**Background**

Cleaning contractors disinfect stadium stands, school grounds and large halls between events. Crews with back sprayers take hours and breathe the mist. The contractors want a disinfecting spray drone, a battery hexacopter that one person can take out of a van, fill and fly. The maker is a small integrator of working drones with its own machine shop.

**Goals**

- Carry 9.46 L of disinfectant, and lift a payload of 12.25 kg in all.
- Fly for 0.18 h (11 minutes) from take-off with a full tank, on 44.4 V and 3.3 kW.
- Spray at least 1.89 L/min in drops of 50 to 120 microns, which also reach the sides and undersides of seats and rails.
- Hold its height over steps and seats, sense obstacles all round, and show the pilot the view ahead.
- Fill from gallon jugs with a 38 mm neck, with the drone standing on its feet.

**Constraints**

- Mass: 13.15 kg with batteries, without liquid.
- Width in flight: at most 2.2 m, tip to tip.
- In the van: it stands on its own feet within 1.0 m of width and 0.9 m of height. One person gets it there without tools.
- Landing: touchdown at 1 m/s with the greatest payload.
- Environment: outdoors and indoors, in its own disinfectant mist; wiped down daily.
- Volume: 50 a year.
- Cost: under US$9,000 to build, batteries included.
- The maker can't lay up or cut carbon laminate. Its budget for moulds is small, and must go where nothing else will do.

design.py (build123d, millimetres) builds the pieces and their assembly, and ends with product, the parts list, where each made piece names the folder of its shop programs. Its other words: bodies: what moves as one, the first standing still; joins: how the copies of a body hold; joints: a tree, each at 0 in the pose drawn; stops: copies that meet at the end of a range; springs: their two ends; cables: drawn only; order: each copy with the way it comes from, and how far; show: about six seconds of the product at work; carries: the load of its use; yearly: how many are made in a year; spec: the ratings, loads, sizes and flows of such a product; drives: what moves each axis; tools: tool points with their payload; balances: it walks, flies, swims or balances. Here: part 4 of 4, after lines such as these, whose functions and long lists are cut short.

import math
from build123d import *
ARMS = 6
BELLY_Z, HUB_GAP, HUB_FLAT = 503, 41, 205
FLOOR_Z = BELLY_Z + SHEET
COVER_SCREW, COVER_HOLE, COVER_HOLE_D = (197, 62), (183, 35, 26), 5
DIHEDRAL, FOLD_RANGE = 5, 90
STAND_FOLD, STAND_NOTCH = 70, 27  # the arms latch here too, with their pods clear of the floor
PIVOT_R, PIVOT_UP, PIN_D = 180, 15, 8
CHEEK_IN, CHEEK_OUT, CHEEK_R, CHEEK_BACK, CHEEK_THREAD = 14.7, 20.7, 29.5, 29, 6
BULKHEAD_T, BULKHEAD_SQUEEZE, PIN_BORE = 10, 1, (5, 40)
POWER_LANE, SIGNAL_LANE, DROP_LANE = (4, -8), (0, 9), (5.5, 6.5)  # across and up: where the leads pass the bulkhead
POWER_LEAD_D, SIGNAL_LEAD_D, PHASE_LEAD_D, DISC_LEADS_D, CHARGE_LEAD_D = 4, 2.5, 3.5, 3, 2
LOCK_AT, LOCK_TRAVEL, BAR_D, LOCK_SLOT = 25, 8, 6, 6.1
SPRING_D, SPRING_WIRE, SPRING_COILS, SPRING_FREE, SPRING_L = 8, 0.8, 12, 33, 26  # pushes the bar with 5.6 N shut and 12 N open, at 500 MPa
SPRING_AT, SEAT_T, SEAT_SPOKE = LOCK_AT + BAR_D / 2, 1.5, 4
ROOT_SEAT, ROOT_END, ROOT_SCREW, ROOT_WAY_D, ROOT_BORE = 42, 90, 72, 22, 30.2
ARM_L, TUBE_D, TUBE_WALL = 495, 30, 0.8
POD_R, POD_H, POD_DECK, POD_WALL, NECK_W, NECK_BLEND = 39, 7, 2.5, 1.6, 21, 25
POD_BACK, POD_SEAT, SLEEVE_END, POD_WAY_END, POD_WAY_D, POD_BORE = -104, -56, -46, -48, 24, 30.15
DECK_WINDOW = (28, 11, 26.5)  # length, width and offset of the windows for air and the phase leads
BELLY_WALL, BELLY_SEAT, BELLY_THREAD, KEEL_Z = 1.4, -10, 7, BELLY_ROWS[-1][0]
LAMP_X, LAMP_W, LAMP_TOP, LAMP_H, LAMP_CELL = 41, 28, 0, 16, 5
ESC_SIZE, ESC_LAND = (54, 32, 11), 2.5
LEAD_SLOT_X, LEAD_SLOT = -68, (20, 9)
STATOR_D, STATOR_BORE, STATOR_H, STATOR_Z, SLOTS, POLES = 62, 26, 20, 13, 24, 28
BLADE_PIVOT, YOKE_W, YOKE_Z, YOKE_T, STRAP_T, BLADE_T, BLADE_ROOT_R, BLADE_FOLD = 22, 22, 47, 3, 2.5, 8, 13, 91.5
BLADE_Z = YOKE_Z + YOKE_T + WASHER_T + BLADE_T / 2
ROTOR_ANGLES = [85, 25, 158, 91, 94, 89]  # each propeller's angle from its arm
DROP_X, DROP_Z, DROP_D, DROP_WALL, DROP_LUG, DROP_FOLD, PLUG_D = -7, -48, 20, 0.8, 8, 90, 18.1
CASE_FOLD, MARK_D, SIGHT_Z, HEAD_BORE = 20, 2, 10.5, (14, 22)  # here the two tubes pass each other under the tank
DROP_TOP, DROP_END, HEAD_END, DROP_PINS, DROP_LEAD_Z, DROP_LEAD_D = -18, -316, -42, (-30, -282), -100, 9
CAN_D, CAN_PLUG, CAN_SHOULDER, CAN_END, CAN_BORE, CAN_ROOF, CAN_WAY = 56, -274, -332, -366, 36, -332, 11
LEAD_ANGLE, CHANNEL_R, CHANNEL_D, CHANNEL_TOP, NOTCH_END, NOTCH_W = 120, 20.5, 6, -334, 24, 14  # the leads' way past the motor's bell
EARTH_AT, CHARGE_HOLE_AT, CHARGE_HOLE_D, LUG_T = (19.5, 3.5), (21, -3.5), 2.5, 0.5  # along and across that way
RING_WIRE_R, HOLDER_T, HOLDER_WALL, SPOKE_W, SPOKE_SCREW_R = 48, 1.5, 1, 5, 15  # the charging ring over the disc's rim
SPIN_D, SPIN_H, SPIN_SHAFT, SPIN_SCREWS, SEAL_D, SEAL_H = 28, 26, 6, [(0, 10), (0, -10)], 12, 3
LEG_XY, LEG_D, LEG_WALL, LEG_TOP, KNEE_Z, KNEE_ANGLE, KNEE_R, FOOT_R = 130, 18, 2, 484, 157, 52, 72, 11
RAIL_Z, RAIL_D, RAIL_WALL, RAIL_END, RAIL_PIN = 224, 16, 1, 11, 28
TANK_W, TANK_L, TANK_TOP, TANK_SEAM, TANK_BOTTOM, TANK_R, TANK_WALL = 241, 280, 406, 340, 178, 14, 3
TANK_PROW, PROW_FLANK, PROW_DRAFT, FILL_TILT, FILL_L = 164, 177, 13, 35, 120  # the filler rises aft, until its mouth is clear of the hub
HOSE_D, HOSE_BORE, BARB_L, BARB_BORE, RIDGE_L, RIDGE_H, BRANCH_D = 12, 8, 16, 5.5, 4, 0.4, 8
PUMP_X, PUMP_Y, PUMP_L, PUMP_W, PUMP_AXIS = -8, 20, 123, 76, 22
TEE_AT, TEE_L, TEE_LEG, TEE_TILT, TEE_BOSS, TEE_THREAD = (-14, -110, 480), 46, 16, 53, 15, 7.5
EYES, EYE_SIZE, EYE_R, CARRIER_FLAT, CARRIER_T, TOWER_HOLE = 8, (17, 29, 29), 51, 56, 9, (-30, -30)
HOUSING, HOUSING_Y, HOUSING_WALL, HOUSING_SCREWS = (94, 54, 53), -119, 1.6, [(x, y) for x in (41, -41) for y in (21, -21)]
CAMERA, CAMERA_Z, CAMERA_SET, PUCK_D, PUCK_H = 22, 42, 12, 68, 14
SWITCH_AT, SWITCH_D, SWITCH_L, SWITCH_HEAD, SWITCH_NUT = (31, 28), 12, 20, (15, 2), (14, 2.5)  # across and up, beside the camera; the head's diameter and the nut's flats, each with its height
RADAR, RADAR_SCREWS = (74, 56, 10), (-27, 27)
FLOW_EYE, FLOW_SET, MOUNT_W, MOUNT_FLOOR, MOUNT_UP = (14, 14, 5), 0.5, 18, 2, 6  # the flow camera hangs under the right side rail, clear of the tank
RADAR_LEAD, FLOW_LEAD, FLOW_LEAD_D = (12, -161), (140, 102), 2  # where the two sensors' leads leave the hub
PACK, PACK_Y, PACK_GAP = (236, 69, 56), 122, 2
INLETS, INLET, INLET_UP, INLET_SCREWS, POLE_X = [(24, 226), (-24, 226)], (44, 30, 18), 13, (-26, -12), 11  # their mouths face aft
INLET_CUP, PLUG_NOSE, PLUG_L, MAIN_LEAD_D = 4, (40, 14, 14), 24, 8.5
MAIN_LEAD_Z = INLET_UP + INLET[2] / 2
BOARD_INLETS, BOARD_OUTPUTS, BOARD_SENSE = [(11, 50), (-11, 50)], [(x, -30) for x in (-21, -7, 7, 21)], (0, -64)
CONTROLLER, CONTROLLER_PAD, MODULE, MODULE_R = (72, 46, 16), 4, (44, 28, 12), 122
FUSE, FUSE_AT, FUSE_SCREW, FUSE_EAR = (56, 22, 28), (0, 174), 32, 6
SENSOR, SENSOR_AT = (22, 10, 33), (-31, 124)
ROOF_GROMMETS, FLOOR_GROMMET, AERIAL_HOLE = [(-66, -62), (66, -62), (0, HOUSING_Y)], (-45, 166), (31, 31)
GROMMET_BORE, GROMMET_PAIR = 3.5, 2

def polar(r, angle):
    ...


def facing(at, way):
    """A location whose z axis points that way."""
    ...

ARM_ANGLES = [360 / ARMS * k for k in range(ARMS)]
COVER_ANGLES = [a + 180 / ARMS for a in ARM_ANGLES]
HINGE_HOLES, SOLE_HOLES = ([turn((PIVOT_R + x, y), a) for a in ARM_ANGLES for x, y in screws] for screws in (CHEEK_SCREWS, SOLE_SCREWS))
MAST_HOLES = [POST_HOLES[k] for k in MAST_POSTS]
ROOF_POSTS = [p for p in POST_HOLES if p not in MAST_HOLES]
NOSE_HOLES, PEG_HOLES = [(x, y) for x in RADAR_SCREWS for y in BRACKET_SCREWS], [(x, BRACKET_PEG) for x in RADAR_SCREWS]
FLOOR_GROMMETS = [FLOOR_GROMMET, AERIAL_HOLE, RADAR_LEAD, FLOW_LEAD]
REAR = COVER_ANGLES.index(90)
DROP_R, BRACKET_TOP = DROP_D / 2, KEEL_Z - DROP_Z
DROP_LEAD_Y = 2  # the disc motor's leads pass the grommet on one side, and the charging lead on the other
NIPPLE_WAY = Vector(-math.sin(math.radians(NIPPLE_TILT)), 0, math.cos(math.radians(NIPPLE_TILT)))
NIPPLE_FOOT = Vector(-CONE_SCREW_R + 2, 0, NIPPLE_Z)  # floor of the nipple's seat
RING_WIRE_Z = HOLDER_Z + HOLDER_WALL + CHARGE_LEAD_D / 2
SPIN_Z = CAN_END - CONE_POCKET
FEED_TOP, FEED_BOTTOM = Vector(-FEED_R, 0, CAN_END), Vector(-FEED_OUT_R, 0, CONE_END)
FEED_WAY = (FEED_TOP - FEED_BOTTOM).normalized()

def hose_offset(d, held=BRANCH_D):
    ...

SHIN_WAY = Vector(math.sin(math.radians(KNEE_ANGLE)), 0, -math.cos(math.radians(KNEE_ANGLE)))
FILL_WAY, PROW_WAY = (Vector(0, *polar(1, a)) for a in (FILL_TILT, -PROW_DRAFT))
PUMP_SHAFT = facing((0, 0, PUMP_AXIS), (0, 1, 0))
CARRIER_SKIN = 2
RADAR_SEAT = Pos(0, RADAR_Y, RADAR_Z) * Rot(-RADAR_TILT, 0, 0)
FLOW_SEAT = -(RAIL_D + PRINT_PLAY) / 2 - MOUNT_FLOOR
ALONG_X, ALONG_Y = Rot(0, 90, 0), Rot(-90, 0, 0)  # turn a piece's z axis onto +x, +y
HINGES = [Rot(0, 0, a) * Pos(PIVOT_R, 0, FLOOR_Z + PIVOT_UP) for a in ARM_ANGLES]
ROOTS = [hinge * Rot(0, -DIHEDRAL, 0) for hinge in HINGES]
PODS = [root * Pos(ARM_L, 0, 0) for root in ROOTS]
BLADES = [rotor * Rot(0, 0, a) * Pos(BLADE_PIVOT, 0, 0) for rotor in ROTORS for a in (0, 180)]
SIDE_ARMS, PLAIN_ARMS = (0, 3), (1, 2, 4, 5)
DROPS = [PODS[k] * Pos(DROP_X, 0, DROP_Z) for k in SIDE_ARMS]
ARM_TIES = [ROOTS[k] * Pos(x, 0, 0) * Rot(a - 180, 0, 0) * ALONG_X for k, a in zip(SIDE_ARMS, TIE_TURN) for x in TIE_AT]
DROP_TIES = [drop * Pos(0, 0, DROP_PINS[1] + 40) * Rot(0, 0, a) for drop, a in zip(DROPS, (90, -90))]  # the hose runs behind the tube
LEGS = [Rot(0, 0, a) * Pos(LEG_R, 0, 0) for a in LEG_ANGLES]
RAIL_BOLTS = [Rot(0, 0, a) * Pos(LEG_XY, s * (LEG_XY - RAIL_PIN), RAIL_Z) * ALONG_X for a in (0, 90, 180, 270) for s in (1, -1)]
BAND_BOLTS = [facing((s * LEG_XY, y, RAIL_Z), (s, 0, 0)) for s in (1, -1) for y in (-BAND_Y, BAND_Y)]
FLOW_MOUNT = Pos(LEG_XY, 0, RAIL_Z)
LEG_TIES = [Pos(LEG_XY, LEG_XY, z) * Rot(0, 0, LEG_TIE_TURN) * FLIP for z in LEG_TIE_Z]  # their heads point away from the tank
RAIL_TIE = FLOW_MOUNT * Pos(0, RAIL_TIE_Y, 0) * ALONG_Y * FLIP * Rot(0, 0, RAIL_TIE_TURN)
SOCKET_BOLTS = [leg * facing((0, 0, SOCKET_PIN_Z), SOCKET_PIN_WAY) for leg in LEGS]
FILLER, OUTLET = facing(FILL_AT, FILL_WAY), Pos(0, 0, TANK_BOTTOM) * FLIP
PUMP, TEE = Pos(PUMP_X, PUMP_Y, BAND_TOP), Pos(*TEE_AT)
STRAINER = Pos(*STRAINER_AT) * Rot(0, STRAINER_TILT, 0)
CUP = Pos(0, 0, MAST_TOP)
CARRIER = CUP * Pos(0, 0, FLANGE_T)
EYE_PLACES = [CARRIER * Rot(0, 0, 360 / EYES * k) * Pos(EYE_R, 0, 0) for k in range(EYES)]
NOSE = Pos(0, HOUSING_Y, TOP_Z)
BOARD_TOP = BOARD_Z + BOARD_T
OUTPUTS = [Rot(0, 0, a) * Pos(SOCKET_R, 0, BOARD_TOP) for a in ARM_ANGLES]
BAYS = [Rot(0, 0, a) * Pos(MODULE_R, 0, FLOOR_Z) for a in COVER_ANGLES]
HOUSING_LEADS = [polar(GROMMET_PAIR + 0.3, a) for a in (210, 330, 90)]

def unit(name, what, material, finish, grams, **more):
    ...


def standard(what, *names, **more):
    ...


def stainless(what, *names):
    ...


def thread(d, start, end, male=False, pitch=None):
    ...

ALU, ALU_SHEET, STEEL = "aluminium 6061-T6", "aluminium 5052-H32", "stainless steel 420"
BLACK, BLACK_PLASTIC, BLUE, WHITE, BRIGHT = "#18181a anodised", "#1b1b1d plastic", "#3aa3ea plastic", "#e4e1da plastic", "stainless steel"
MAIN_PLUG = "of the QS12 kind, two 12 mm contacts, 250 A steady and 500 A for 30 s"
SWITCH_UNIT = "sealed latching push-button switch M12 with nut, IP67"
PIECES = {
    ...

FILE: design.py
    **unit("Tee", "push-in tee 8 mm with spigot and mounting boss", "PP", BLACK_PLASTIC, 9, threads=[thread(3, (0, 0, TEE_BOSS), (0, 0, TEE_BOSS - TEE_THREAD))]),
    **unit("Tee spacer", "nylon spacer 3.2 x 7 x 8", "PA6", "#c9c6bf plastic", 0.3),
    **unit("Outlet hose", "silicone hose 8 x 12", "silicone", "clear", 20, tube=HOSE_D),
    **unit("Suction hose", "silicone hose 8 x 12", "silicone", "clear", 27, tube=HOSE_D),
    **unit("Pressure hose", "braided silicone hose 8 x 12, 6 bar", "silicone", "clear", 9, tube=HOSE_D),
    **unit("Hose clip", "stepless ear clamp 12 mm", "stainless steel 304", BRIGHT, 1.5), **unit("Outlet clip", "worm-drive hose clip 8 to 12 mm", "stainless steel 304", BRIGHT, 4),
    **unit("Range eye", "time-of-flight range sensor 12 V 0.6 W, IP65", "ABS", BLACK_PLASTIC, 10, threads=[thread(2, (0, 0, 0), (0, 0, 6))]),
    **unit("Sensor hub", "potted eight-channel range sensor hub 12 V 1 W, IP65", "ABS", BLACK_PLASTIC, 15), **unit("Camera", "pilot's camera 12 V 2 W, IP65", "ABS", BLACK_PLASTIC, 12),
    **unit("Satellite receiver", "GNSS receiver with compass and a port for a safety switch 5 V 0.5 W, IP65", "ABS", BLACK_PLASTIC, 40),
    **unit("Safety switch", SWITCH_UNIT, "PA6", "#b02028 plastic", 5, threads=[thread(SWITCH_D, (0, 0, -SWITCH_L), (0, 0, 0), True, 1)]),
    **unit("Switch nut", SWITCH_UNIT, "PA6", BLACK_PLASTIC, 0.2, threads=[thread(SWITCH_D, (0, 0, 0), (0, 0, SWITCH_NUT[1]), False, 1)]),
    **unit("Radar", "24 GHz radar altimeter 5 V 2 W, IP66, its beam 30 degrees wide", "ABS", "#8f8d88 plastic", 55, threads=[thread(3, (x, 0, 0), (x, 0, -6.5)) for x in RADAR_SCREWS]),
    **unit("Flow camera", "potted optical-flow camera 5 V 0.3 W, IP65, its view 42 degrees wide", "ABS", BLACK_PLASTIC, 2),
    **unit("Flight controller", "sealed flight controller with inertial unit and barometer 5 V 3 W, IP65", ALU, "#3a3a3e paint", 65),
    **unit("Damping pad", "self-adhesive damping foam 64 x 38 x 4", "foam", "black rubber", 2),
    **unit("Radio", "sealed 2.4 GHz control, video and telemetry radio 12 V 4 W, IP65", "ABS", BLACK_PLASTIC, 24),
    **unit("Power module", "potted step-down module 44 V to 12 V 3 A and 5 V 3 A", "ABS", BLACK_PLASTIC, 26),
    **unit("Charging supply", "potted charging module 12 V 1 W, 5 kV limited to 0.1 mA, with bleeder", "ABS", BLACK_PLASTIC, 25),
    **unit("Disc driver", "potted sensorless motor controller, 44 V 6 A", "ABS", BLACK_PLASTIC, 18),
    **unit("Motor socket", "XT60PW-F board socket, 60 A", "PA6", "#e8b820 plastic", 4), **unit("Motor plug", "XT60-M plug, 60 A", "PA6", "#e8b820 plastic", 4),
    **unit("Battery socket", "battery socket " + MAIN_PLUG, "PA6", BLACK_PLASTIC, 30, threads=[thread(3, (0, y, 0), (0, y, 6)) for y in INLET_SCREWS]),
    **unit("Current sensor", "potted Hall current sensor 400 A, 5 V 0.1 W", "ABS", BLACK_PLASTIC, 14),
    **unit("Main fuse", "bolt-down fuse 250 A 58 V in a covered holder", "PA6", BLACK_PLASTIC, 50,
           threads=[thread(3, (x, 0, 0), (x, 0, FUSE_EAR)) for x in (FUSE_SCREW, -FUSE_SCREW)]),
    **unit("Battery plug", "anti-spark plug " + MAIN_PLUG, "PA6", BLACK_PLASTIC, 28),
    **unit("Battery", "lithium polymer pack 6S 22.2 V 14 Ah 25 C, with 6 AWG leads, balance lead and thermistor", "PVC", "#3c8fd6 plastic", 1860),
    **unit("Battery belt", "hook-and-loop battery strap 20 x 500", "fabric", "black fabric", 7),
    **unit("Grommet", "membrane grommet for a 14 mm hole and one lead", "rubber EPDM", "black rubber", 0.9),
    **unit("Roof grommet", "membrane grommet for a 14 mm hole and two leads", "rubber EPDM", "black rubber", 0.9),
    **unit("Housing grommet", "membrane grommet for a 14 mm hole and three leads", "rubber EPDM", "black rubber", 0.9),
    # Screws and nuts are A2 stainless, the black ones blackened; each screw that has no lock nut gets threadlocker, and so do the knobs
    **standard("ISO7380 M3x6", "Lower screw", "Upper screw", "Board screw", "Inlet screw", "Tray screw", "Fuse screw", "Key screw", finish="blackened steel"),
    **stainless("ISO7380 M5x10", "Shaft screw"), **stainless("ISO7089 M5", "Shaft washer"), **stainless("ISO7380 M2.5x5", "Earth screw"),
    **stainless("ISO7380 M3x8", "Belly screw", "Motor screw"), **stainless("ISO7380 M3x10", "Foot screw"), **stainless("ISO7380 M3x16", "Tee screw", "Radar screw"),
    **stainless("ISO7380 M3x22", "Band screw"), **stainless("ISO7380 M3x25", "Drop screw", "Rail screw", "Mount screw"), **stainless("ISO7380 M3x30", "Leg screw", "Mast screw"),
    **stainless("ISO7380 M3x35", "Cup screw"), **stainless("ISO7380 M4x14", "Bracket screw"), **stainless("ISO4762 M3x40", "Root screw", "Corner screw"),
    **stainless("ISO7380 M2.5x6", "Disc screw", "Holder screw"), **stainless("ISO7380 M4x8", "Socket screw"), **standard("ISO7380 M5x22", "Blade screw", finish="blackened steel"),
    **stainless("ISO4762 M2x14", "Eye screw"), **stainless("ISO4762 M3x10", "Cone screw", "Disc motor screw"), **stainless("ISO4762 M3x14", "Clamp screw"),
    **stainless("ISO4762 M3x25", "Yoke screw"), **standard("ISO4762 M5x30", "Drop pivot", finish="blackened steel"),
    **standard("TAPPING 2.9x9.5", "Cover screw", "Carrier screw", "Housing screw", "Nose screw", finish="blackened steel"),
    **stainless("ISO10511 M3", "Root nut", "Drop nut", "Rail nut", "Leg nut", "Corner nut", "Band nut", "Pump nut", "Mast nut", "Mount nut"), **stainless("ISO10511 M4", "Bracket nut"),
    **standard("ISO7040 M5", "Blade nut", "Pivot nut", finish="blackened steel"),
    **standard("DIN6799 6", "Pin clip"),
    **standard("BEARING 698", "Bearing outer ring", "Bearing inner ring"), **standard("INSERT M4x6", "Socket insert"),
    **standard("STANDOFF M3x8", "Board standoff"), **standard("STANDOFF M3x5", "Tray standoff"), **standard("STUD M3x10", "Pump stud"),
}


def of(name, k=0, each=1):
    """The names of the copies that belong to the k-th of several like sub-assemblies."""
    return [f"{name}-{k * each + i + 1}" for i in range(each)]


def one(name, k=0):
    return f"{name}-{k + 1}"


def kit(k, singles, counts):
    """Those of the k-th sub-assembly: one of each of the singles, and so many of the others."""
    return [c for name, each in (dict.fromkeys(singles, 1) | counts).items() for c in of(name, k, each)]


def at(place, x=0, y=0, z=0):
    return [round(v, 3) for v in (place * Pos(x, y, z)).position]


def way(place, x=0, y=0, z=0):
    return [round(v, 5) for v in ((place * Pos(x, y, z)).position - place.position).normalized()]


def put(copies, side=None, travel=40, **more):
    return {"put": [copies] if isinstance(copies, str) else copies, **({"from": list(side), "travel": travel} if side else {}), **more}


def group(name, *steps):
    return {"group": name, "steps": list(steps)}


def blades_of(k):
    return of("Blade CW" if k % 2 else "Blade CCW", k // 2, 2)


def belly_of(k):
    return one("Side belly", SIDE_ARMS.index(k)) if k in SIDE_ARMS else one("Pod belly", PLAIN_ARMS.index(k))


def bulkhead_of(k):
    return one("Side bulkhead", SIDE_ARMS.index(k)) if k in SIDE_ARMS else one("Bulkhead", PLAIN_ARMS.index(k))


def cover_of(k):
    return "Inlet cover-1" if k == REAR else one("Edge cover", k - (k > REAR))


ABOVE, BELOW, WORLD = (0, 0, 1), (0, 0, -1), Pos()
CONES = ["Red cone-1", "Purple cone-1"]
BODIES, JOINTS, STOPS, JOINS, SPRINGS, DRIVES = {"frame": ["Lower plate-1"]}, [], [], [], [], []

for k in range(ARMS):
    n, root, pod = k + 1, ROOTS[k], PODS[k]
    BODIES[f"arm {n}"] = kit(k, ["Arm root", "Lock spring", "Spring seat", "Arm tube", "Root screw", "Root nut", "Pod", "Key screw", "Lamp", "Speed controller", "Motor base", "Stator",
                                 "Preload spring"], {"Bush": 2, "Clamp screw": 4, "Belly screw": 4, "Motor screw": 4, "Bearing outer ring": 2}) + [belly_of(k)]
    BODIES[f"lock {n}"] = kit(k, ["Lock bar"], {"Lock knob": 2})
    BODIES[f"rotor {n}"] = kit(k, ["Bell", "Magnet ring", "Rotor shaft", "Bearing spacer", "Shaft washer", "Shaft screw", "Blade yoke", "Blade strap"],
                               {"Bearing inner ring": 2, "Yoke screw": 4, "Blade sleeve": 2, "Blade washer": 2, "Wave spring": 2, "Blade screw": 2, "Blade nut": 2})
    first = {f"lock {n}": LOCK_TRAVEL, f"rotor {n}": -ROTOR_ANGLES[k], **({f"drop {SIDE_ARMS.index(k) + 1}": CASE_FOLD} if k in SIDE_ARMS else {})}
    JOINTS += [{"name": f"fold {n}", "type": "hinge", "on": "frame", "moves": f"arm {n}", "at": at(root),
                "axis": way(root, y=1), "range": [0, FOLD_RANGE], "after": first, "lifted": True,  # only past the standing notch, to go into its case
                "holds_by": [one("Lock bar", k), one("Clevis", k)]},
               {"name": f"lock {n}", "type": "slide", "on": f"arm {n}", "moves": f"lock {n}", "at": at(root, LOCK_AT), "axis": way(root, 1), "range": [0, LOCK_TRAVEL]},
               {"name": f"rotor {n}", "type": "hinge", "on": f"arm {n}", "moves": f"rotor {n}", "at": at(pod, z=STATOR_Z + STATOR_H / 2), "axis": way(pod, z=1)}]
    STOPS += [{"joint": f"fold {n}", "at": 0, "between": [one("Arm root", k), one("Clevis", k)]},
              {"joint": f"fold {n}", "at": FOLD_RANGE, "between": [one("Arm root", k), "Lower plate-1"]},
              *[{"joint": f"lock {n}", "at": end, "between": [one("Lock bar", k), one("Arm root", k)]} for end in (0, LOCK_TRAVEL)]]
    for i, blade in enumerate(blades_of(k)):
        name = f"blade {n}{'ab'[i]}"
        BODIES[name] = [blade]
        JOINTS.append({"name": name, "type": "hinge", "on": f"rotor {n}", "moves": name, "at": at(BLADES[2 * k + i], z=BLADE_Z),
                       "axis": way(pod, z=1), "range": [-BLADE_FOLD, BLADE_FOLD],
                       "holds_by": [one("Wave spring", 2 * k + i), blade]})
        STOPS += [{"joint": name, "at": end, "between": [blade, one("Blade yoke", k)]} for end in (-BLADE_FOLD, BLADE_FOLD)]
    JOINS += [*[[bush, one("Arm root", k), "press"] for bush in of("Bush", k, 2)], [one("Arm tube", k), one("Arm root", k), "glue"],
              [one("Spring seat", k), one("Arm root", k), "glue"], [bulkhead_of(k), one("Clevis", k), "glue"], [of("Bearing outer ring", k, 2)[1], one("Motor base", k), "glue"],
              [one("Arm tube", k), one("Pod", k), "clamp"], [one("Stator", k), one("Motor base", k), "glue"], [one("Magnet ring", k), one("Bell", k), "glue"],
              [one("Rotor shaft", k), one("Bell", k), "press"], *[[ring, one("Rotor shaft", k), "press"] for ring in of("Bearing inner ring", k, 2)],
              [one("Motor socket", k), "Power board-1", "solder"],
              [one("Lamp", k), one("Pod", k), "glue"], [one("Speed controller", k), one("Pod", k), "glue"],  # foam tape and thermal tape, which peel off
              [one("Motor plug", k), one("Motor socket", k), "press"]]  # pushed in by hand and held by its sprung contacts
    SPRINGS.append({"copy": one("Lock spring", k), "from": [f"lock {n}", at(root, SPRING_AT)], "to": [f"arm {n}", at(root, SPRING_AT + SPRING_L)]})
    # 180 rpm/V is 0.053 N m/A: 30 A rated (10 A/mm2, 28 W in the copper, in the propeller's wind), and 57 A peak up to 6,500 rpm. The rear rotors, which
    # the packs load most, hover on 1.25 N m with a full tank and 1.4 N m with the greatest payload; the peak gives 5,700 rpm and 107 N, 2.4 times a share of the weight
    DRIVES.append({"joint": f"rotor {n}", "by": [one("Stator", k), one("Magnet ring", k)], "rated": 1.6, "peak": 3, "speed": 6500 * 6})

for i, k in enumerate(SIDE_ARMS):
    n, drop = i + 1, DROPS[i]
    BODIES[f"arm {k + 1}"] += kit(i, ["Drop bracket", "Thrust washer", "Drop pivot", "Pivot nut"], {"Drop washer": 2, "Disc spring": 2, "Bracket screw": 2, "Bracket nut": 2, "Arm tie": 2})
    BODIES[f"drop {n}"] = [CONES[i]] + kit(i, ["Drop head", "Drop tube", "Tube grommet", "Atomizer can", "Charging ring", "Feed seal", "Nipple", "Disc motor", "Shaft seal",
                                               "Drop tie", "Ring holder", "Earth lug", "Earth screw", "Feed liner"],
                                           {"Drop screw": 2, "Drop nut": 2, "Cone screw": 3, "Holder screw": 3, "Sealing washer": 2, "Disc motor screw": 2})
    BODIES[f"disc {n}"] = kit(i, ["Disc rotor", "Disc", "Disc washer", "Disc screw"], {})
    # The pivot is screwed into the bracket until its disc springs are down 0.8 mm, and is locked by its nut. Their 750 N on two nylon faces give 2 N m of friction,
    # and keep 1.6 N m after 0.3 mm of wear; the folded tube weighs on it with 1 N m
    JOINTS += [{"name": f"drop {n}", "type": "hinge", "on": f"arm {k + 1}", "moves": f"drop {n}", "at": at(drop), "axis": way(drop, 1),
                "range": [0, DROP_FOLD], "holds_by": [one("Drop washer", 2 * i), one("Drop head", i)]},
               {"name": f"disc {n}", "type": "hinge", "on": f"drop {n}", "moves": f"disc {n}", "at": at(drop, z=SPIN_Z), "axis": way(drop, z=1)}]
    STOPS += [{"joint": f"drop {n}", "at": end, "between": [one("Drop head", i), one("Drop bracket", i)]} for end in (0, DROP_FOLD)]
    JOINS += [*[[tie, one("Arm tube", k), "tie"] for tie in of("Arm tie", i, 2)], [one("Drop tie", i), one("Drop tube", i), "tie"],
              [one("Charging ring", i), one("Ring holder", i), "snap"], [one("Shaft seal", i), CONES[i], "press"], [one("Feed liner", i), CONES[i], "press"]]
    # 400 rpm/V is 0.024 N m/A: 2.7 A rated, 5 A peak; half of 1.89 L/min takes 0.057 N m at 12,000 rpm, and leaves as drops of about 80 microns
    DRIVES.append({"joint": f"disc {n}", "by": [one("Disc motor", i), one("Disc rotor", i)], "rated": 0.065, "peak": 0.12, "speed": 16000 * 6})

BODIES["pump rotor"] = ["Pump rotor-1"]
JOINTS.append({"name": "pump", "type": "hinge", "on": "frame", "moves": "pump rotor", "at": at(PUMP * PUMP_SHAFT, z=PUMP_L / 2), "axis": [0, 1, 0]})
DRIVES.append({"joint": "pump", "by": ["Pump-1", "Pump rotor-1"], "rated": 0.13, "peak": 0.3, "speed": 3500 * 6})

HOSE_ENDS = [("Outlet hose-1", "Outlet cap-1"), ("Outlet hose-1", "Strainer-1"), ("Suction hose-1", "Coupling-1"),
             ("Suction hose-1", "Pump-1"), ("Pressure hose-1", "Pump-1"), ("Pressure hose-1", "Tee-1")]
HOSE_CLIPS = ["Outlet clip-1", *of("Hose clip", 0, len(HOSE_ENDS) - 1)]
MODULES = ["Radio-1", "Charging supply-1", "Power module-1", *of("Disc driver", 0, 2)]
TAPED = [*[(m, "Lower plate-1") for m in (*MODULES, "Current sensor-1")], ("Flow camera-1", "Flow mount-1"), ("Damping pad-1", "Power board-1"), ("Flight controller-1", "Damping pad-1"),
         ("Sensor hub-1", "Sensor carrier-1"), ("Camera-1", "Camera housing-1"), ("Satellite receiver-1", "Camera housing-1")]
JOINS += [*[[insert, one("Leg socket", k), "press"] for k in range(4) for insert in of("Socket insert", k, 3)],  # knurled, and melted in
          *[[one("Foot", k), one("Leg", k), "press"] for k in range(4)],
          *[[tie, "Leg-1", "tie"] for tie in of("Leg tie", 0, len(LEG_TIES))], ["Rail tie-1", "Side rail-1", "tie"],
          ["Fill neck-1", "Tank-1", "weld"], ["Outlet neck-1", "Tank-1", "weld"],  # spin welds
          *[[hose, spigot, "press"] for hose, spigot in HOSE_ENDS], *[[clip, hose, "clamp"] for clip, (hose, _) in zip(HOSE_CLIPS, HOSE_ENDS)],
          ["Coupling-1", "Strainer-1", "press"],  # latched, and freed by its button
          *[[stud, "Tank band-1", "press"] for stud in of("Pump stud", 0, 4)], *[[s, "Lower plate-1", "press"] for s in of("Board standoff", 0, 4)],
          *[[s, "Upper plate-1", "press"] for s in of("Tray standoff", 0, 4)],
          *[[g, "Lower plate-1", "snap"] for g in of("Grommet", 0, len(FLOOR_GROMMETS))], *[[g, "Upper plate-1", "snap"] for g in (*of("Roof grommet", 0, 2), "Housing grommet-1")],
          *[[taped, seat, "glue"] for taped, seat in TAPED],  # double-sided foam tape, which peels off
          *[[pad, "Battery tray-1", "glue"] for pad in of("Battery pad", 0, 2)], ["Hatch seal-1", "Upper plate-1", "glue"],
          *[[belt, held, "tie"] for belt in of("Battery belt", 0, 2) for held in ("Battery tray-1", *of("Battery", 0, 2))],  # closed by hook and loop
          *[[one("Battery plug", k), one("Battery socket", k), "press"] for k in range(2)]]  # pushed in by hand and held by its sprung contacts


def bolted(screw, nut, place, travel=45, clear=8):
    """A cross screw that goes in along the place's z axis, and its nut from the far side."""
    return [put(screw, way(place, z=1), travel), put(nut, way(place, z=-1), clear)]


def arm_steps(k):
    root, up, down, out, back, left, right = ROOTS[k], *(way(ROOTS[k], *v) for v in ((0, 0, 1), (0, 0, -1), (1, 0, 0), (-1, 0, 0), (0, 1, 0), (0, -1, 0)))
    outer, inner, bushes, knobs = (of(name, k, 2) for name in ("Bearing outer ring", "Bearing inner ring", "Bush", "Lock knob"))
    belly = [put(belly_of(k), down, 25)]
    if k in SIDE_ARMS:
        i = SIDE_ARMS.index(k)
        belly = [group(f"belly {i + 1}", put(belly_of(k)), put(of("Bracket nut", i, 2), up, 15), put(one("Drop bracket", i), down, 15),
                       put(of("Bracket screw", i, 2), down, 45)), put(f"@belly {i + 1}", down, 25)]
    return [group(f"bell {k + 1}", put(one("Bell", k)), put(one("Magnet ring", k), down, 30), put(one("Rotor shaft", k), up, 40)),
            # With the shaft in place, each bearing is pressed onto it by its inner ring, while its outer ring slides in the base
            group(f"motor {k + 1}", put(one("Motor base", k)), put(one("Stator", k), up, 30), put(f"@bell {k + 1}", up, 40),
                  put([outer[1], inner[1]], down, 30), put(one("Bearing spacer", k), down, 25), put([outer[0], inner[0]], down, 10),
                  put(one("Shaft washer", k), down, 10), put(one("Shaft screw", k), down, 15), put(one("Preload spring", k), down, 10)),
            group(f"hinge {k + 1}", put(one("Arm root", k)), put(bushes[0], left, 12), put(bushes[1], right, 12),
                  put(one("Clevis", k), ABOVE, 55), put(one("Fold pin", k), right, 50),
                  put(one("Pin clip", k), way(HINGES[k], -1), 40), put(one("Lock bar", k), left, 55), put(knobs[0], left, 10),
                  put(knobs[1], right, 10), put(one("Lock spring", k), out, 70), put(one("Spring seat", k), out, 60)),
            group(f"arm {k + 1}", put(one("Pod", k)), put(f"@motor {k + 1}", up, 25), put(of("Motor screw", k, 4), down, 30),
                  put(one("Speed controller", k), down, 30), put(one("Lamp", k), out, 20),
                  put(one("Arm tube", k), back, 55), put(one("Key screw", k), left, 15), put(of("Clamp screw", k, 4), up, 30), *belly, put(of("Belly screw", k, 4), down, 25),
                  put(f"@hinge {k + 1}", back, 55), *bolted(one("Root screw", k), one("Root nut", k), root * ALONG_Y))]


def propeller_steps(k):
    up, down = way(PODS[k], z=1), way(PODS[k], z=-1)
    return [group(f"propeller {k + 1}", put(one("Blade yoke", k)), put(of("Blade sleeve", k, 2), up, 15), put(of("Blade washer", k, 2), up, 15), put(blades_of(k), up, 25),
                  put(of("Wave spring", k, 2), up, 15), put(one("Blade strap", k), up, 15),
                  put(of("Blade screw", k, 2), up, 25), put(of("Blade nut", k, 2), down, 15)),
            put(f"@propeller {k + 1}", up, 25), put(of("Yoke screw", k, 4), up, 30)]


def drop_steps(i):
    drop = DROPS[i]
    up, down, out, back = (way(drop, *v) for v in ((0, 0, 1), (0, 0, -1), (1, 0, 0), (-1, 0, 0)))
    screws, nuts = of("Drop screw", i, 2), of("Drop nut", i, 2)
    washers, springs = of("Drop washer", i, 2), of("Disc spring", i, 2)
    return [group(f"ring {i + 1}", put(one("Ring holder", i)), put(one("Charging ring", i), up, 10)),
            group(f"cone {i + 1}", put(CONES[i]), put(one("Feed liner", i), way(drop, *-FEED_WAY), 25),
                  put(one("Earth lug", i), up, 15), put(one("Earth screw", i), up, 20), put([one("Disc motor", i), one("Disc rotor", i)], up, 35),
                  put(of("Sealing washer", i, 2), down, 15), put(of("Disc motor screw", i, 2), down, 25), put(one("Shaft seal", i), down, 15)),
            group(f"drop {i + 1}", put(one("Atomizer can", i)), put(one("Nipple", i), way(drop, *NIPPLE_WAY), 25), put(one("Feed seal", i), down, 8),
                  put(f"@cone {i + 1}", down, 30), put(of("Cone screw", i, 3), down, 40), put(f"@ring {i + 1}", down, 15), put(of("Holder screw", i, 3), down, 12),
                  put(one("Disc", i), down, 12), put(one("Disc washer", i), down, 8), put(one("Disc screw", i), down, 12),
                  put(one("Drop tube", i), up, 50), put(one("Tube grommet", i), in_place="opened"), put(one("Drop head", i), up, 30),
                  put(screws, out, 35), put(nuts, back, 10), put(one("Drop tie", i), in_place="tied")),
            put(washers[0], out, 25), put(f"@drop {i + 1}", out, 30), *[put(ring, out, 15) for ring in (washers[1], one("Thrust washer", i), *springs)],
            *bolted(one("Drop pivot", i), one("Pivot nut", i), drop * ALONG_X, 35, 12), put(of("Arm tie", i, 2), in_place="tied")]


ORDER = [
    put("Lower plate-1"), put(of("Board standoff", 0, 4), BELOW, 12), put(of("Grommet", 0, len(FLOOR_GROMMETS)), ABOVE, 8),
    *[step for k in range(4) for step in (group(f"socket {k + 1}", put(one("Leg socket", k)), put(of("Socket insert", k, 3), ABOVE, 10)),
                                          put(f"@socket {k + 1}", BELOW, 15), put(of("Socket screw", k, 3), ABOVE, 15))],
    group("radar", put("Radar bracket-1"), put("Radar-1", way(RADAR_SEAT, z=-1), 15), put(of("Radar screw", 0, 2), way(RADAR_SEAT, z=1), 25)),
    put("@radar", BELOW, 15), put(of("Nose screw", 0, len(NOSE_HOLES)), ABOVE, 15),
    put("Tee spacer-1", BELOW, 15), put("Tee-1", BELOW, 15), put("Tee screw-1", ABOVE, 25),
    group("board", put("Power board-1"), put(of("Motor socket", 0, ARMS), ABOVE, 12)), put("@board", ABOVE, 15), put(of("Board screw", 0, 4), ABOVE, 20),
    put("Damping pad-1", ABOVE, 20), put("Flight controller-1", ABOVE, 20), put([*MODULES, "Current sensor-1", "Main fuse-1"], ABOVE, 40),
    put(of("Battery socket", 0, 2), ABOVE, 40), put([*of("Fuse screw", 0, 2), *of("Inlet screw", 0, 4)], BELOW, 10),  # the whole supply is wired on the open floor
    *[step for k in range(ARMS) for step in (*arm_steps(k), put(f"@arm {k + 1}", ABOVE, 50), put(of("Lower screw", k, 4), BELOW, 10),
                                             put(bulkhead_of(k), ABOVE, 45), put(one("Motor plug", k), way(HINGES[k], 1), 12))],
    put(of("Post", 0, ARMS), ABOVE, 45), put(of("Lower screw", 4, ARMS), BELOW, 10),
    group("tower", put("Sensor carrier-1"), put("Sensor hub-1", ABOVE, 40), put(of("Range eye", 0, EYES), ABOVE, 35), put(of("Eye screw", 0, EYES), BELOW, 18),
          put("Mast cup-1", BELOW, 15), put(of("Carrier screw", 0, 3), BELOW, 35)),
    group("nose", put("Camera housing-1"), put("Camera-1", (0, -1, 0), 25), put("Safety switch-1", (0, -1, 0), 30), put("Switch nut-1", (0, 1, 0), 22)),
    group("roof", put("Upper plate-1"), put(of("Tray standoff", 0, 4), BELOW, 10), put([*of("Roof grommet", 0, 2), "Housing grommet-1"], ABOVE, 8),
          put("Hatch seal-1", ABOVE, 10), put("@nose", ABOVE, 15), put(of("Housing screw", 0, 4), BELOW, 15)),
    put("@roof", ABOVE, 20), put(of("Upper screw", 0, len(HINGE_HOLES + ROOF_POSTS)), ABOVE, 90), put("Satellite receiver-1", ABOVE, 15),
    *[put(cover_of(k), (*polar(1, a), 0), 90) for k, a in enumerate(COVER_ANGLES)], put(of("Cover screw", 0, 2 * ARMS), BELOW, 12),
    put("Mast foot-1", ABOVE, 15), put(of("Foot screw", 0, len(MAST_HOLES)), ABOVE, 45),
    put("Mast-1", ABOVE, 45), *bolted("Mast screw-1", "Mast nut-1", ALONG_X, clear=40), put("@tower", ABOVE, 30), *bolted("Cup screw-1", "Mast nut-2", ALONG_X),
    group("tank", put("Tank-1"), put("Fill neck-1", FILL_WAY, 12), put("Outlet neck-1", BELOW, 12), put("Fill gasket-1", FILL_WAY, 12),
          put("Fill cap-1", FILL_WAY, 22), put("Outlet gasket-1", BELOW, 12), put("Outlet cap-1", BELOW, 22)),
    group("band", put("Tank band-1"), put(of("Pump stud", 0, 4), BELOW, 14), put(["Pump-1", "Pump rotor-1"], ABOVE, 15), put(of("Pump nut", 0, 4), ABOVE, 12)),
    group("flow camera", put("Flow mount-1"), put("Flow camera-1", BELOW, 10)),
    group("rear rail", put("Cross rail-2"), put("Rail corner-1", (1, 0, 0), 30), put("Rail corner-2", (-1, 0, 0), 30)),
    group("cradle", put("Cross rail-1"), put("Rail corner-3", (-1, 0, 0), 30), put("Rail corner-4", (1, 0, 0), 30),
          put(of("Side rail", 0, 2), (0, 1, 0), 30), put("@rear rail", (0, 1, 0), 30),
          *[step for k, bolt in enumerate(RAIL_BOLTS) for step in bolted(one("Rail screw", k), one("Rail nut", k), bolt, 30)],
          put("@flow camera", BELOW, 20), *bolted("Mount screw-1", "Mount nut-1", ALONG_X, 30),
          put(of("Leg", 0, 4), BELOW, 280),
          *[step for k, leg in enumerate(LEGS) for step in bolted(one("Corner screw", k), one("Corner nut", k), leg * ALONG_Y)],
          *[put(one("Foot", k), way(leg, *SHIN_WAY), 20) for k, leg in enumerate(LEGS)],
          put("@tank", ABOVE, 400), put("@band", ABOVE, 300), put("Front band-1", ABOVE, 300),
          *[step for k, bolt in enumerate(BAND_BOLTS) for step in bolted(one("Band screw", k), one("Band nut", k), bolt, 30)]),
    put("@cradle", BELOW, 80), *[step for k, bolt in enumerate(SOCKET_BOLTS) for step in bolted(one("Leg screw", k), one("Leg nut", k), bolt, 30)],
    put([*of("Leg tie", 0, len(LEG_TIES)), "Rail tie-1"], in_place="tied"),
    put("Outlet hose-1", in_place="threaded"), put(HOSE_CLIPS[0], along="Outlet hose-1"), put("Strainer-1", way(STRAINER, z=1), 20), put("Coupling-1", way(STRAINER, z=1), 15),
    put(["Suction hose-1", "Pressure hose-1"], in_place="threaded"),
    put(HOSE_CLIPS[1:], in_place="threaded"),
    *[step for i in range(2) for step in drop_steps(i)],
    put("Battery tray-1", ABOVE, 20), put(of("Tray screw", 0, 4), ABOVE, 20), put(of("Battery pad", 0, 2), ABOVE, 20),
    put(of("Battery", 0, 2), ABOVE, 30), put(of("Battery belt", 0, 2), in_place="wound"),
    *[step for k in range(ARMS) for step in propeller_steps(k)], put(of("Battery plug", 0, 2), (0, 1, 0), 30),
]


def cable(d, finish, *stops):
    """Each stop is a body, a place and a point in it, and a direction where the line through its neighbours won't do."""
    points = [Vector(at(place, *point)) for _, place, point, *_ in stops]
    through = []
    for k, (body, place, _, *heading) in enumerate(stops):
        chords = [(b - a).normalized() for a, b in zip(points, points[1:])][max(k - 1, 0):k + 1]
        through.append([body, list(points[k]), way(place, *heading[0]) if heading else way(WORLD, *sum(chords, Vector()))])
    return {"d": d, "finish": finish, "through": through}


def cores(d, finishes, *stops):
    """Up to three wires that follow the same stops side by side."""
    leads, across, r = [{"d": d, "finish": finish, "through": []} for finish in finishes], Vector(0.3, 0.9, 0.3), d * (0, 0.5, 0.58)[len(finishes) - 1]
    for body, point, heading in cable(d, None, *stops)["through"]:
        across = (across - Vector(heading) * across.dot(Vector(heading))).normalized()
        section = Plane(point, x_dir=across, z_dir=heading).location
        for k, lead in enumerate(leads):
            lead["through"].append([body, at(section, *polar(r, 360 * k / len(leads))), heading])
    return leads


def hub(x, y, z, *heading):
    """A stop in the hub, z above its floor."""
    return ("frame", WORLD, (x, y, FLOOR_Z + z), *heading)


def fixed(place, point, *heading):
    return ("frame", place, point, *heading)

def down_the_arm(k, lane, y, z):
    """Through the bulkhead, past the fold pin, the lock bar and its spring, and along the tube to the pod."""
    arm, on = f"arm {k + 1}", (1, 0, 0)
    return [*[fixed(HINGES[k], (x - CHEEK_BACK, *lane), on) for x in (0, BULKHEAD_T)], (arm, ROOTS[k], (12, y, z), on),
            (arm, ROOTS[k], (ROOT_SCREW + 10, y, z), on), (arm, PODS[k], (POD_SEAT - 14, y, z), on)]


RED, DARK, CLEAR_HOSE = "#b3261e rubber", "black rubber", "clear"
PAIR, PHASES = (RED, DARK), (RED, "#2b4a9a rubber", "#d8d5ce rubber")
EAST, WEST, NORTH, SOUTH = (1, 0, 0), (-1, 0, 0), (0, 1, 0), (0, -1, 0)
PORT_Z, MODULE_END, CONTROLLER_END = MODULE[2] / 2, MODULE[0] / 2 - 2, CONTROLLER[0] / 2 - 2
BOARD_FACE = BOARD_TOP - FLOOR_Z
CONTROLLER_PORT = BOARD_FACE + CONTROLLER_PAD + CONTROLLER[2] / 2
RADIO, CHARGER, POWER, DRIVERS = BAYS[0], BAYS[1], BAYS[2], (BAYS[5], BAYS[3])


def from_controller(side, y):
    return hub(side * CONTROLLER_END, y, CONTROLLER_PORT, (side, 0, 0))


def into_module(bay, y):
    return [fixed(bay, (-MODULE_END - 20, 1.5 * y, PORT_Z + 6)), fixed(bay, (-MODULE_END, y, PORT_Z), EAST)]


def out_of_module(bay, y):
    return fixed(bay, (MODULE_END, y, PORT_Z), EAST)


def round_the_hub(r, z, *angles):
    return [hub(*polar(r, a), z) for a in angles]


def into_housing(k):
    return hub(HOUSING_LEADS[k][0], HOUSING_Y + HOUSING_LEADS[k][1], HUB_GAP, ABOVE)


def from_board(k):
    return hub(*BOARD_OUTPUTS[k], BOARD_FACE, ABOVE)


# Rails. 44.4 V: two 6S packs (350 A) in series through two anti-spark plugs, which are the isolator, and the fuse between them; 6 AWG to the power board's M8 terminals.
#   Hover at the greatest payload takes 90 A, and all six motors at their peak 285 A. Plugs and leads bear the peak for 30 s, and the board and its 340 A terminals steadily.
#   The 250 A fuse holds the peak for minutes. The flight controller reads the sensor on the minus lead, and after 10 s throttles back to 200 A, so only a short opens the fuse.
#   Board J1 to J6 (XT60, 60 A, 12 AWG; 47 A at the peak): the six 80 A speed controllers, each with three 14 AWG phases and a thermistor's pair to its stator, and a 12 V lead to its lamp.
#   Board J7 to J10 (fused at 5 A): left disc driver, power module, pump (its driver is built in), right disc driver; each driver has three phases to its disc motor.
# 12 V 3 A, from the power module: radio and, through it, the camera; sensor hub with its eight eyes; charging supply.
# 5 V 3 A, from the power module: flight controller and, through it, satellite receiver, radar, flow camera and current sensor.
# 5 kV 0.1 mA, from the charging supply: the insulated ring over each disc's rim, which puts about 1 kV/mm on the film there and charges the drops by induction;
#   the lead's screen is the return, by a lug on a bare land of the cone and the stainless liner that the liquid runs through.
# The power board is coated once its sockets are soldered, with the contacts masked.
# The flight controller sends throttle pulses to every driver, enables the charging supply, and lands after 498 Wh or on low voltage. Disarming by radio stops all; there is no stop button.
#   The safety switch is wired to it through the satellite receiver's lead. Until the switch is pressed, it sends no pulses and keeps the charging supply off.
#   At each landing and each power-up it locks them again, until the switch is let out and pressed anew.
#   It heeds the switch only on the ground, where a lost link stops all too.
CABLES = []
for k, angle in enumerate(ARM_ANGLES):
    arm, pod, side = f"arm {k + 1}", PODS[k], 1 if k in (0, 1, 5) else -1
    for y, colour in ((POWER_LANE[0], RED), (-POWER_LANE[0], DARK)):
        CABLES.append(cable(POWER_LEAD_D, colour, fixed(OUTPUTS[k], (21, y, 4.3), EAST), *down_the_arm(k, (y, POWER_LANE[1]), 0.75 * y, -7.5), (arm, pod, (-ESC_SIZE[0] / 2, y, -4), EAST)))
    lane = 0 if k in SIDE_ARMS else math.copysign(15, math.sin(math.radians(angle)))
    CABLES.append(cable(SIGNAL_LEAD_D, DARK, from_controller(side, lane), *([hub(side * 47, 2.6 * lane, CONTROLLER_PORT + 2)] if lane else []),
                        fixed(HINGES[k], (-85, 0, 8), EAST), *down_the_arm(k, SIGNAL_LANE, 0, 8),
                        (arm, pod, (POD_SEAT + 6, 0, 1.5)), (arm, pod, (-ESC_SIZE[0] / 2, 0, -1), EAST)))
    for x, d, side in (*[(x, PHASE_LEAD_D, 1) for x in (-5, 0, 5)], (0, 2, -1)):  # the phases, and the thermistor's pair
        CABLES.append(cable(d, DARK, (arm, pod, (x, side * ESC_SIZE[1] / 2, -2), (0, side, 0)), (arm, pod, (x, side * DECK_WINDOW[2], STATOR_Z - 3), ABOVE)))
    CABLES += cores(1.2, PAIR, (arm, pod, (ESC_SIZE[0] / 2, 0, -7)), (arm, pod, (LAMP_X, 0, -10), EAST))

for i, k in enumerate(SIDE_ARMS):
    arm, tube, drop, pod, side = f"arm {k + 1}", f"drop {i + 1}", DROPS[i], PODS[k], 1 - 2 * i
    starts = ([out_of_module(DRIVERS[i], 0), *round_the_hub(152, 22, 90 - side * 118), *round_the_hub(122, 28, 90 - side * 102)],
              [out_of_module(CHARGER, -6 * side), hub(side * 22, 153, 8), hub(side * 44, 142, 11), hub(side * 53, 118, 30), *round_the_hub(118, 33, 90 - side * 45, 90 - side * 76)])
    course = drop * Rot(0, 0, LEAD_ANGLE)  # x runs toward the can's channel
    ends = ([(tube, course, (7, 1.2, CAN_ROOF - 4)), (tube, course, (CHANNEL_R - 4, 0.3, CAN_ROOF - 7)), (tube, course, (CHANNEL_R, 1.2, CAN_ROOF - 14), BELOW),
             (tube, course, (CHANNEL_R, 1.2, CAN_END + 3), BELOW), (tube, course, (SPIN_D / 2, 1.2, SPIN_Z + 3.5), WEST)],
            [(tube, course, (7, -1.5, CAN_ROOF - 2)), (tube, course, (CHANNEL_R - 4, -0.3, CAN_ROOF - 3.5)), (tube, course, (CHANNEL_R + 0.5, -1.5, CAN_ROOF - 11), BELOW),
             (tube, course, (CHANNEL_R + 0.5, -1.5, CAN_END), BELOW), (tube, course, (*CHARGE_HOLE_AT, SPIN_Z), BELOW), (tube, course, (*CHARGE_HOLE_AT, SPIN_Z - 7), BELOW),
             (tube, course, (CHARGE_HOLE_AT[0] + 7, CHARGE_HOLE_AT[1], RING_WIRE_Z + 0.7), EAST), (tube, course, (RING_WIRE_R - 5, CHARGE_HOLE_AT[1], RING_WIRE_Z + 1.7), EAST),
             (tube, course, (RING_WIRE_R, 0, RING_WIRE_Z + 0.5), (1, 1, -0.4))])
    CABLES.append(cable(1.2, DARK, (tube, course, (*CHARGE_HOLE_AT, SPIN_Z + 2), NORTH),  # the charging lead's screen ends here, in a tail to the lug
                        (tube, course, (EARTH_AT[0], 0, SPIN_Z + LUG_T), NORTH)))
    for start, end, hand, d, colours in zip(starts, ends, (-side, side), (1.4, CHARGE_LEAD_D), (PHASES, [DARK])):  # the disc motor's phases, and the charging lead
        y, lie = 4 * hand, DROP_LEAD_Y * hand
        CABLES += cores(d, colours, *start, *down_the_arm(k, (hand * DROP_LANE[0], DROP_LANE[1]), y, 6.5),
                        (arm, pod, (POD_SEAT + 2, 1.4 * y, 1), EAST), (arm, pod, (SLEEVE_END + 2, 2 * y, -9), BELOW),
                        (arm, pod, (POD_SEAT, 2 * y, -17.5), WEST), (arm, pod, (LEAD_SLOT_X, 1.5 * y, KEEL_Z - 3), BELOW),
                        (tube, drop, (-46, lie, -4)), (tube, drop, (-36, lie, -45)), (tube, drop, (-29, lie, -88)),
                        (tube, drop, (-21, lie, DROP_LEAD_Z - 3), EAST),  # a drip loop, so that water falls off before the grommet
                        (tube, drop, (-DROP_R - 1, lie, DROP_LEAD_Z), EAST), (tube, drop, (2 - DROP_R, lie, DROP_LEAD_Z), EAST), (tube, drop, (1, lie, DROP_LEAD_Z - 12), BELOW),
                        (tube, drop, (0, 0.9 * y, CAN_PLUG), BELOW), (tube, drop, (0, 0.9 * y, DROP_END), BELOW), (tube, drop, (0, 0.4 * y, CAN_ROOF + 4), BELOW), *end)
    eyes = [(arm, tie, (hose_offset(TUBE_D), 0, 0), ABOVE) for tie in ARM_TIES[2 * i:2 * i + 2]]
    nipple = facing(NIPPLE_FOOT, NIPPLE_WAY)
    CABLES.append(cable(BRANCH_D, CLEAR_HOSE, fixed(TEE, (side * (TEE_L / 2 - 10), 0, 0), (side, 0, 0)),
                        fixed(TEE, (side * (TEE_L / 2 + 6), 0, 0), (side, 0, 0)), fixed(WORLD, (side * 120, -80, BELLY_Z - 24)),
                        fixed(WORLD, (side * 205, -48, BELLY_Z - 12)), (arm, ROOTS[k], (110, -side * 28, -14)),
                        (arm, ARM_TIES[2 * i], (hose_offset(TUBE_D) + 1, 0, -50), ABOVE), *eyes, (arm, pod, (POD_BACK - 15, -side * 6, -25)),
                        (arm, pod, (-80, side * 8, -30)), (arm, pod, (-45, side * 20, -33)),
                        (tube, drop, (-3, side * 22, -30)), (tube, drop, (0, side * hose_offset(DROP_D), -120), BELOW),
                        (tube, DROP_TIES[i], (hose_offset(DROP_D), 0, 0), BELOW),
                        (tube, drop, (-26, side * 12, -276)), (tube, drop, (-42, side * 3, -300)),  # the bow into the nipple
                        (tube, drop * nipple, (0, 0, 25), BELOW)))
    CABLES += cores(1.8, PAIR, from_board(3 - 3 * i), hub(side * 34, -44, 25), *into_module(DRIVERS[i], side * -7))
    CABLES.append(cable(2, DARK, from_controller(side, -10), hub(side * 62, -20, CONTROLLER_PORT), *into_module(DRIVERS[i], side * 7)))

for k, (x, y) in enumerate(INLETS):
    side, back = 1 - 2 * k, y - INLET[1] - INLET_CUP
    for inner, colour in zip((0, 1), PAIR[::side]):  # each pack's leads leave it on the side of its plug
        start, wide = PACK_Y - side * (PACK[1] + PACK_GAP) / 2 + 8 - 16 * inner, 12 * inner
        CABLES.append(cable(MAIN_LEAD_D, colour, hub(side * PACK[0] / 2, start, 70, (side, 0, 0)), hub(side * (148 + wide), start + 32 + wide, 68),
                            hub(side * (112 + wide / 2), 268 + wide, 52), hub(side * (64 - wide), 284 + wide, 30),
                            hub(x + side * POLE_X * (1 - 2 * inner), y + PLUG_L, MAIN_LEAD_Z, SOUTH)))
    CABLES.append(cable(MAIN_LEAD_D, RED, *[hub(x - side * POLE_X, end, MAIN_LEAD_Z, SOUTH) for end in (back, FUSE_AT[1] + FUSE[1] / 2)]))
    CABLES.append(cable(MAIN_LEAD_D, PAIR[k], hub(x + side * POLE_X, back, MAIN_LEAD_Z, SOUTH), hub(x + side * POLE_X, FUSE_AT[1] - FUSE[1] / 2, MAIN_LEAD_Z, SOUTH),
                        hub(-side * SENSOR_AT[0], SENSOR_AT[1], MAIN_LEAD_Z, SOUTH), hub(*BOARD_INLETS[k], MAIN_LEAD_Z, SOUTH)))
CABLES += [
    cable(2, DARK, hub(*SENSOR_AT, SENSOR[2], ABOVE), hub(-33, 112, 37.5), hub(-42, 70, 38.5), hub(-50, 30, 32), hub(-CONTROLLER_END, 13, CONTROLLER_PORT, EAST)),
    *cores(1.8, PAIR, from_board(1), hub(-18, -44, 31), *round_the_hub(72, 31, 210, 180), *into_module(POWER, 7)),
    *cores(1.8, PAIR, from_board(2), hub(-4, -46, 35), *round_the_hub(76, 36, 225, 180, 135),
           hub(-50, 105, 36), hub(-48, 138, 34), hub(*FLOOR_GROMMET, 12, BELOW), hub(*FLOOR_GROMMET, -20, BELOW),
           fixed(PUMP, (-6, PUMP_L + 24, PUMP_AXIS + 22)), fixed(PUMP, (0, PUMP_L, PUMP_AXIS), SOUTH)),
    # The pump's throttle lead runs round the hub's nose, and passes behind the hinge so that the folding arm can't pinch it
    cable(2, DARK, from_controller(-1, -14), hub(-54, -28, 27), hub(ROOF_GROMMETS[0][0] + GROMMET_PAIR, ROOF_GROMMETS[0][1], HUB_GAP, ABOVE),
          *[hub(*p) for p in ((-62, -90, 62), (-54, -160, 62), (-33, -208, 53), (-27, -231, 32), (-41, -222, 9), (-52, -202, -6), (-55, -158, -7), (-78, -126, -9),
                              (-104, -108, -22), (-110, -92, -45), (-95, -40, -70), (-70, 80, -78))],
          fixed(PUMP, (-26, PUMP_L + 20, PUMP_AXIS)), fixed(PUMP, (-6, PUMP_L, PUMP_AXIS - 6), SOUTH)),
    cable(2, DARK, hub(*BOARD_SENSE, BOARD_FACE, ABOVE), hub(20, -52, 30), hub(50, -26, 28), hub(CONTROLLER_END, -17, CONTROLLER_PORT, WEST)),
    cable(2.5, DARK, from_controller(-1, 8), hub(-62, 18, CONTROLLER_PORT), *into_module(POWER, -7)),
    cable(2.5, DARK, from_controller(1, 8), hub(62, 18, CONTROLLER_PORT - 4), *into_module(RADIO, -7)),
    cable(2, DARK, from_controller(-1, 18), hub(-42, 34, 29), hub(-4, 62, 31), *into_module(CHARGER, 7)),
    cable(2.5, RED, out_of_module(POWER, -6), *round_the_hub(150, 22, 140), *round_the_hub(112, 30, 120), hub(-18, 70, 33), hub(6, 68, 30), *into_module(CHARGER, -7)),
    cable(2.5, RED, out_of_module(POWER, 0), *round_the_hub(154, 24, 143), *round_the_hub(108, 34, 120, 90, 60), *round_the_hub(76, 24, 44), *into_module(RADIO, 7)),
    cable(2.5, DARK, from_controller(1, -5), hub(54, -30, 32), hub(30, -100, 28), hub(14, -145, 20), hub(*RADAR_LEAD, 0, BELOW),
          hub(RADAR_LEAD[0], RADAR_LEAD[1] - 16, -15, SOUTH), fixed(RADAR_SEAT, (RADAR_LEAD[0], 12, 12), SOUTH), fixed(RADAR_SEAT, (RADAR_LEAD[0], 0, 0), BELOW)),
    cable(FLOW_LEAD_D, DARK, from_controller(1, 18), hub(46, 36, 34), hub(82, 84, 22), hub(122, 102, 14), hub(*FLOW_LEAD, 0, BELOW), hub(138, 115, -80),
          *[fixed(tie, (hose_offset(LEG_D, FLOW_LEAD_D), 0, 0), ABOVE) for tie in LEG_TIES], fixed(FLOW_MOUNT, (7, 102, 17)),
          fixed(RAIL_TIE, (hose_offset(RAIL_D, FLOW_LEAD_D), 0, 0), ABOVE), fixed(FLOW_MOUNT, (11, 32, -4)),
          fixed(FLOW_MOUNT, (0, FLOW_EYE[1] / 2, FLOW_SEAT - FLOW_EYE[2] / 2), SOUTH)),
    cable(3, DARK, from_controller(-1, -5), hub(-50, -30, 28), hub(-14, -90, 24), into_housing(0), fixed(NOSE, (0, 14, HOUSING[2]), ABOVE)),
    cable(1.5, DARK, fixed(NOSE, (2.5, 14, HOUSING[2]), BELOW), fixed(NOSE, (SWITCH_AT[0], SWITCH_L - HOUSING[1] / 2, SWITCH_AT[1]), SOUTH)),  # the safety switch's
    cable(3, DARK, out_of_module(RADIO, -6), *round_the_hub(146, 18, 16), *round_the_hub(108, 33, -5, -40), hub(22, -104, 24),
          into_housing(1), fixed(NOSE, (0, 3, CAMERA_Z - 14), ABOVE),
          fixed(NOSE, (0, CAMERA_SET - HOUSING[1] / 2, CAMERA_Z), SOUTH)),
    cable(3.5, DARK, from_controller(-1, -18), hub(-56, -34, 22), hub(ROOF_GROMMETS[0][0] - GROMMET_PAIR, ROOF_GROMMETS[0][1], HUB_GAP, ABOVE),
          fixed(CUP, (-72, -55, -110)), fixed(CUP, (-50, -40, -32)),
          fixed(CUP, (TOWER_HOLE[0] - 1.5, TOWER_HOLE[1] + 1.5, 2), ABOVE), fixed(CARRIER, (-27, -20, 13)), fixed(CARRIER, (-20, -8, 10), (1, 0.4, -0.3))),
    cable(3.5, DARK, fixed(NOSE, (-22, HOUSING[1] / 2 - 10, HOUSING[2] - 22), NORTH), fixed(NOSE, (-22, HOUSING[1] / 2 + 6, HOUSING[2] - 22), NORTH),
          fixed(CUP, (-20, -52, -140)), fixed(CUP, (-44, -44, -70)),
          fixed(CUP, (TOWER_HOLE[0] + 1.5, TOWER_HOLE[1] - 1.5, 2), ABOVE), fixed(CARRIER, (-20, -27, 13)), fixed(CARRIER, (-8, -20, 10), (0.4, 1, -0.3))),
    cable(3, RED, out_of_module(POWER, 6), *round_the_hub(148, 22, 162), *round_the_hub(104, 34, 185, 225), hub(-20, -106, 24), into_housing(2),
          fixed(NOSE, (-22, HOUSING[1] / 2 - 10, HOUSING[2] - 22), NORTH)),
    *[cable(2, DARK, fixed(eye, (-EYE_R + 14, 0, CARRIER_SKIN + 12), ABOVE), fixed(eye, (-EYE_SIZE[0] / 2, 0, CARRIER_T + 18), EAST)) for eye in EYE_PLACES],
    # The radio's four aerials
    *[cable(3.5, DARK, out_of_module(RADIO, y), *round_the_hub(156 + y, 22, 20), *round_the_hub(118 + y, 28, 0, -24),
            hub(ROOF_GROMMETS[1][0] + y, ROOF_GROMMETS[1][1], HUB_GAP, ABOVE), *[hub(*p) for p in whip])
      for y, whip in ((-GROMMET_PAIR, [(60, -84, 68), (68, -98, 81), (80, -100, 84)]), (GROMMET_PAIR, [(96, -88, 77), (137, -100, 70), (189, -100, 53), (215, -100, 47), (241, -100, 37)]))],
    cable(3.5, DARK, out_of_module(RADIO, 7), *round_the_hub(146, 24, 42), *round_the_hub(100, 37, 60, 100, 140, 180),
          *round_the_hub(150, 28, 202), hub(-172, -48, COVER_HOLE[2]),
          fixed(HINGES[3], (COVER_HOLE[0] - PIVOT_R, COVER_HOLE[1], COVER_HOLE[2] - PIVOT_UP), (1, -1.2, 0)),
          hub(-206, -29, 34), hub(-224, -32, 40), hub(-243, -35, 32), hub(-259, -35, 15)),
    cable(2, DARK, fixed(RADIO, (-MODULE_END, 0, PORT_Z), WEST), hub(78, 51, 5), hub(64, 46, 3), hub(AERIAL_HOLE[0] + 8, AERIAL_HOLE[1] + 4, 4.4),
          hub(*AERIAL_HOLE, -1, BELOW), hub(39, 29, -20), hub(42, 29, -52)),
]


def every_arm(joint, value):
    return {joint.format(k + 1): value for k in range(ARMS)}


HOVER, BLADE_STOW = 360 * 8, 80
product = {
    "name": "Disinfecting spray hexacopter",
    "yearly": 50,
    "pieces": PIECES,
    "bodies": BODIES,
    "joins": JOINS,
    "joints": JOINTS,
    "stops": STOPS,
    "springs": SPRINGS,
    "drives": DRIVES,
    "balances": True,
    "tools": [{"on": "Tank-1", "at": [0, 0, TANK_SEAM], "payload_kg": 12.25}],
    "carries": [{"on": ["Tank-1"], "newtons": 120}],
    "cables": CABLES,
    "order": ORDER,
    "show": [{"move": {f"rotor {k + 1}": (-1) ** k * 360 for k in range(ARMS)}, "seconds": 1},
             {"light": True, "seconds": 0.3},
             {"move": {**{f"rotor {k + 1}": (-1) ** k * HOVER for k in range(ARMS)}, "disc 1": -2 * HOVER, "disc 2": -2 * HOVER, "pump": HOVER},
              "seconds": 3, "steady": True},
             {"move": {f"rotor {k + 1}": (-1) ** k * HOVER + 90 - ROTOR_ANGLES[k] for k in range(ARMS)}, "seconds": 0.3},
             {"move": {"drop 1": DROP_FOLD, "drop 2": DROP_FOLD, **every_arm("blade {}a", BLADE_STOW), **every_arm("blade {}b", -BLADE_STOW), **every_arm("lock {}", LOCK_TRAVEL)},
              "seconds": 0.6},
             {"move": every_arm("fold {}", STAND_FOLD), "seconds": 1},
             {"move": every_arm("lock {}", STAND_NOTCH - LOCK_AT), "seconds": 0.2}],
    "spec": {"grams": 13150, "volts": 44.4, "watts": 3300, "run_hours": 0.18,  # power and time with a full tank
             "loads": [{"on": "Pod-5", "newtons": 118, "way": way(PODS[4], z=1), "at": at(PODS[4], z=POD_H)}],  # one rotor's full thrust
             "flows": [{"of": "water", "bar": 0.03, "in": at(FILLER, z=FILL_L - 5), "out": at(TEE, TEE_L / 2 - 4), "bore": 5},
                       *[{"of": "water", "bar": 1, "in": at(drop * facing(NIPPLE_FOOT, NIPPLE_WAY), z=23),
                          "out": at(drop, *(FEED_BOTTOM + (FEED_TOP - FEED_BOTTOM) * 0.08)), "bore": 2.5} for drop in DROPS]]},
}
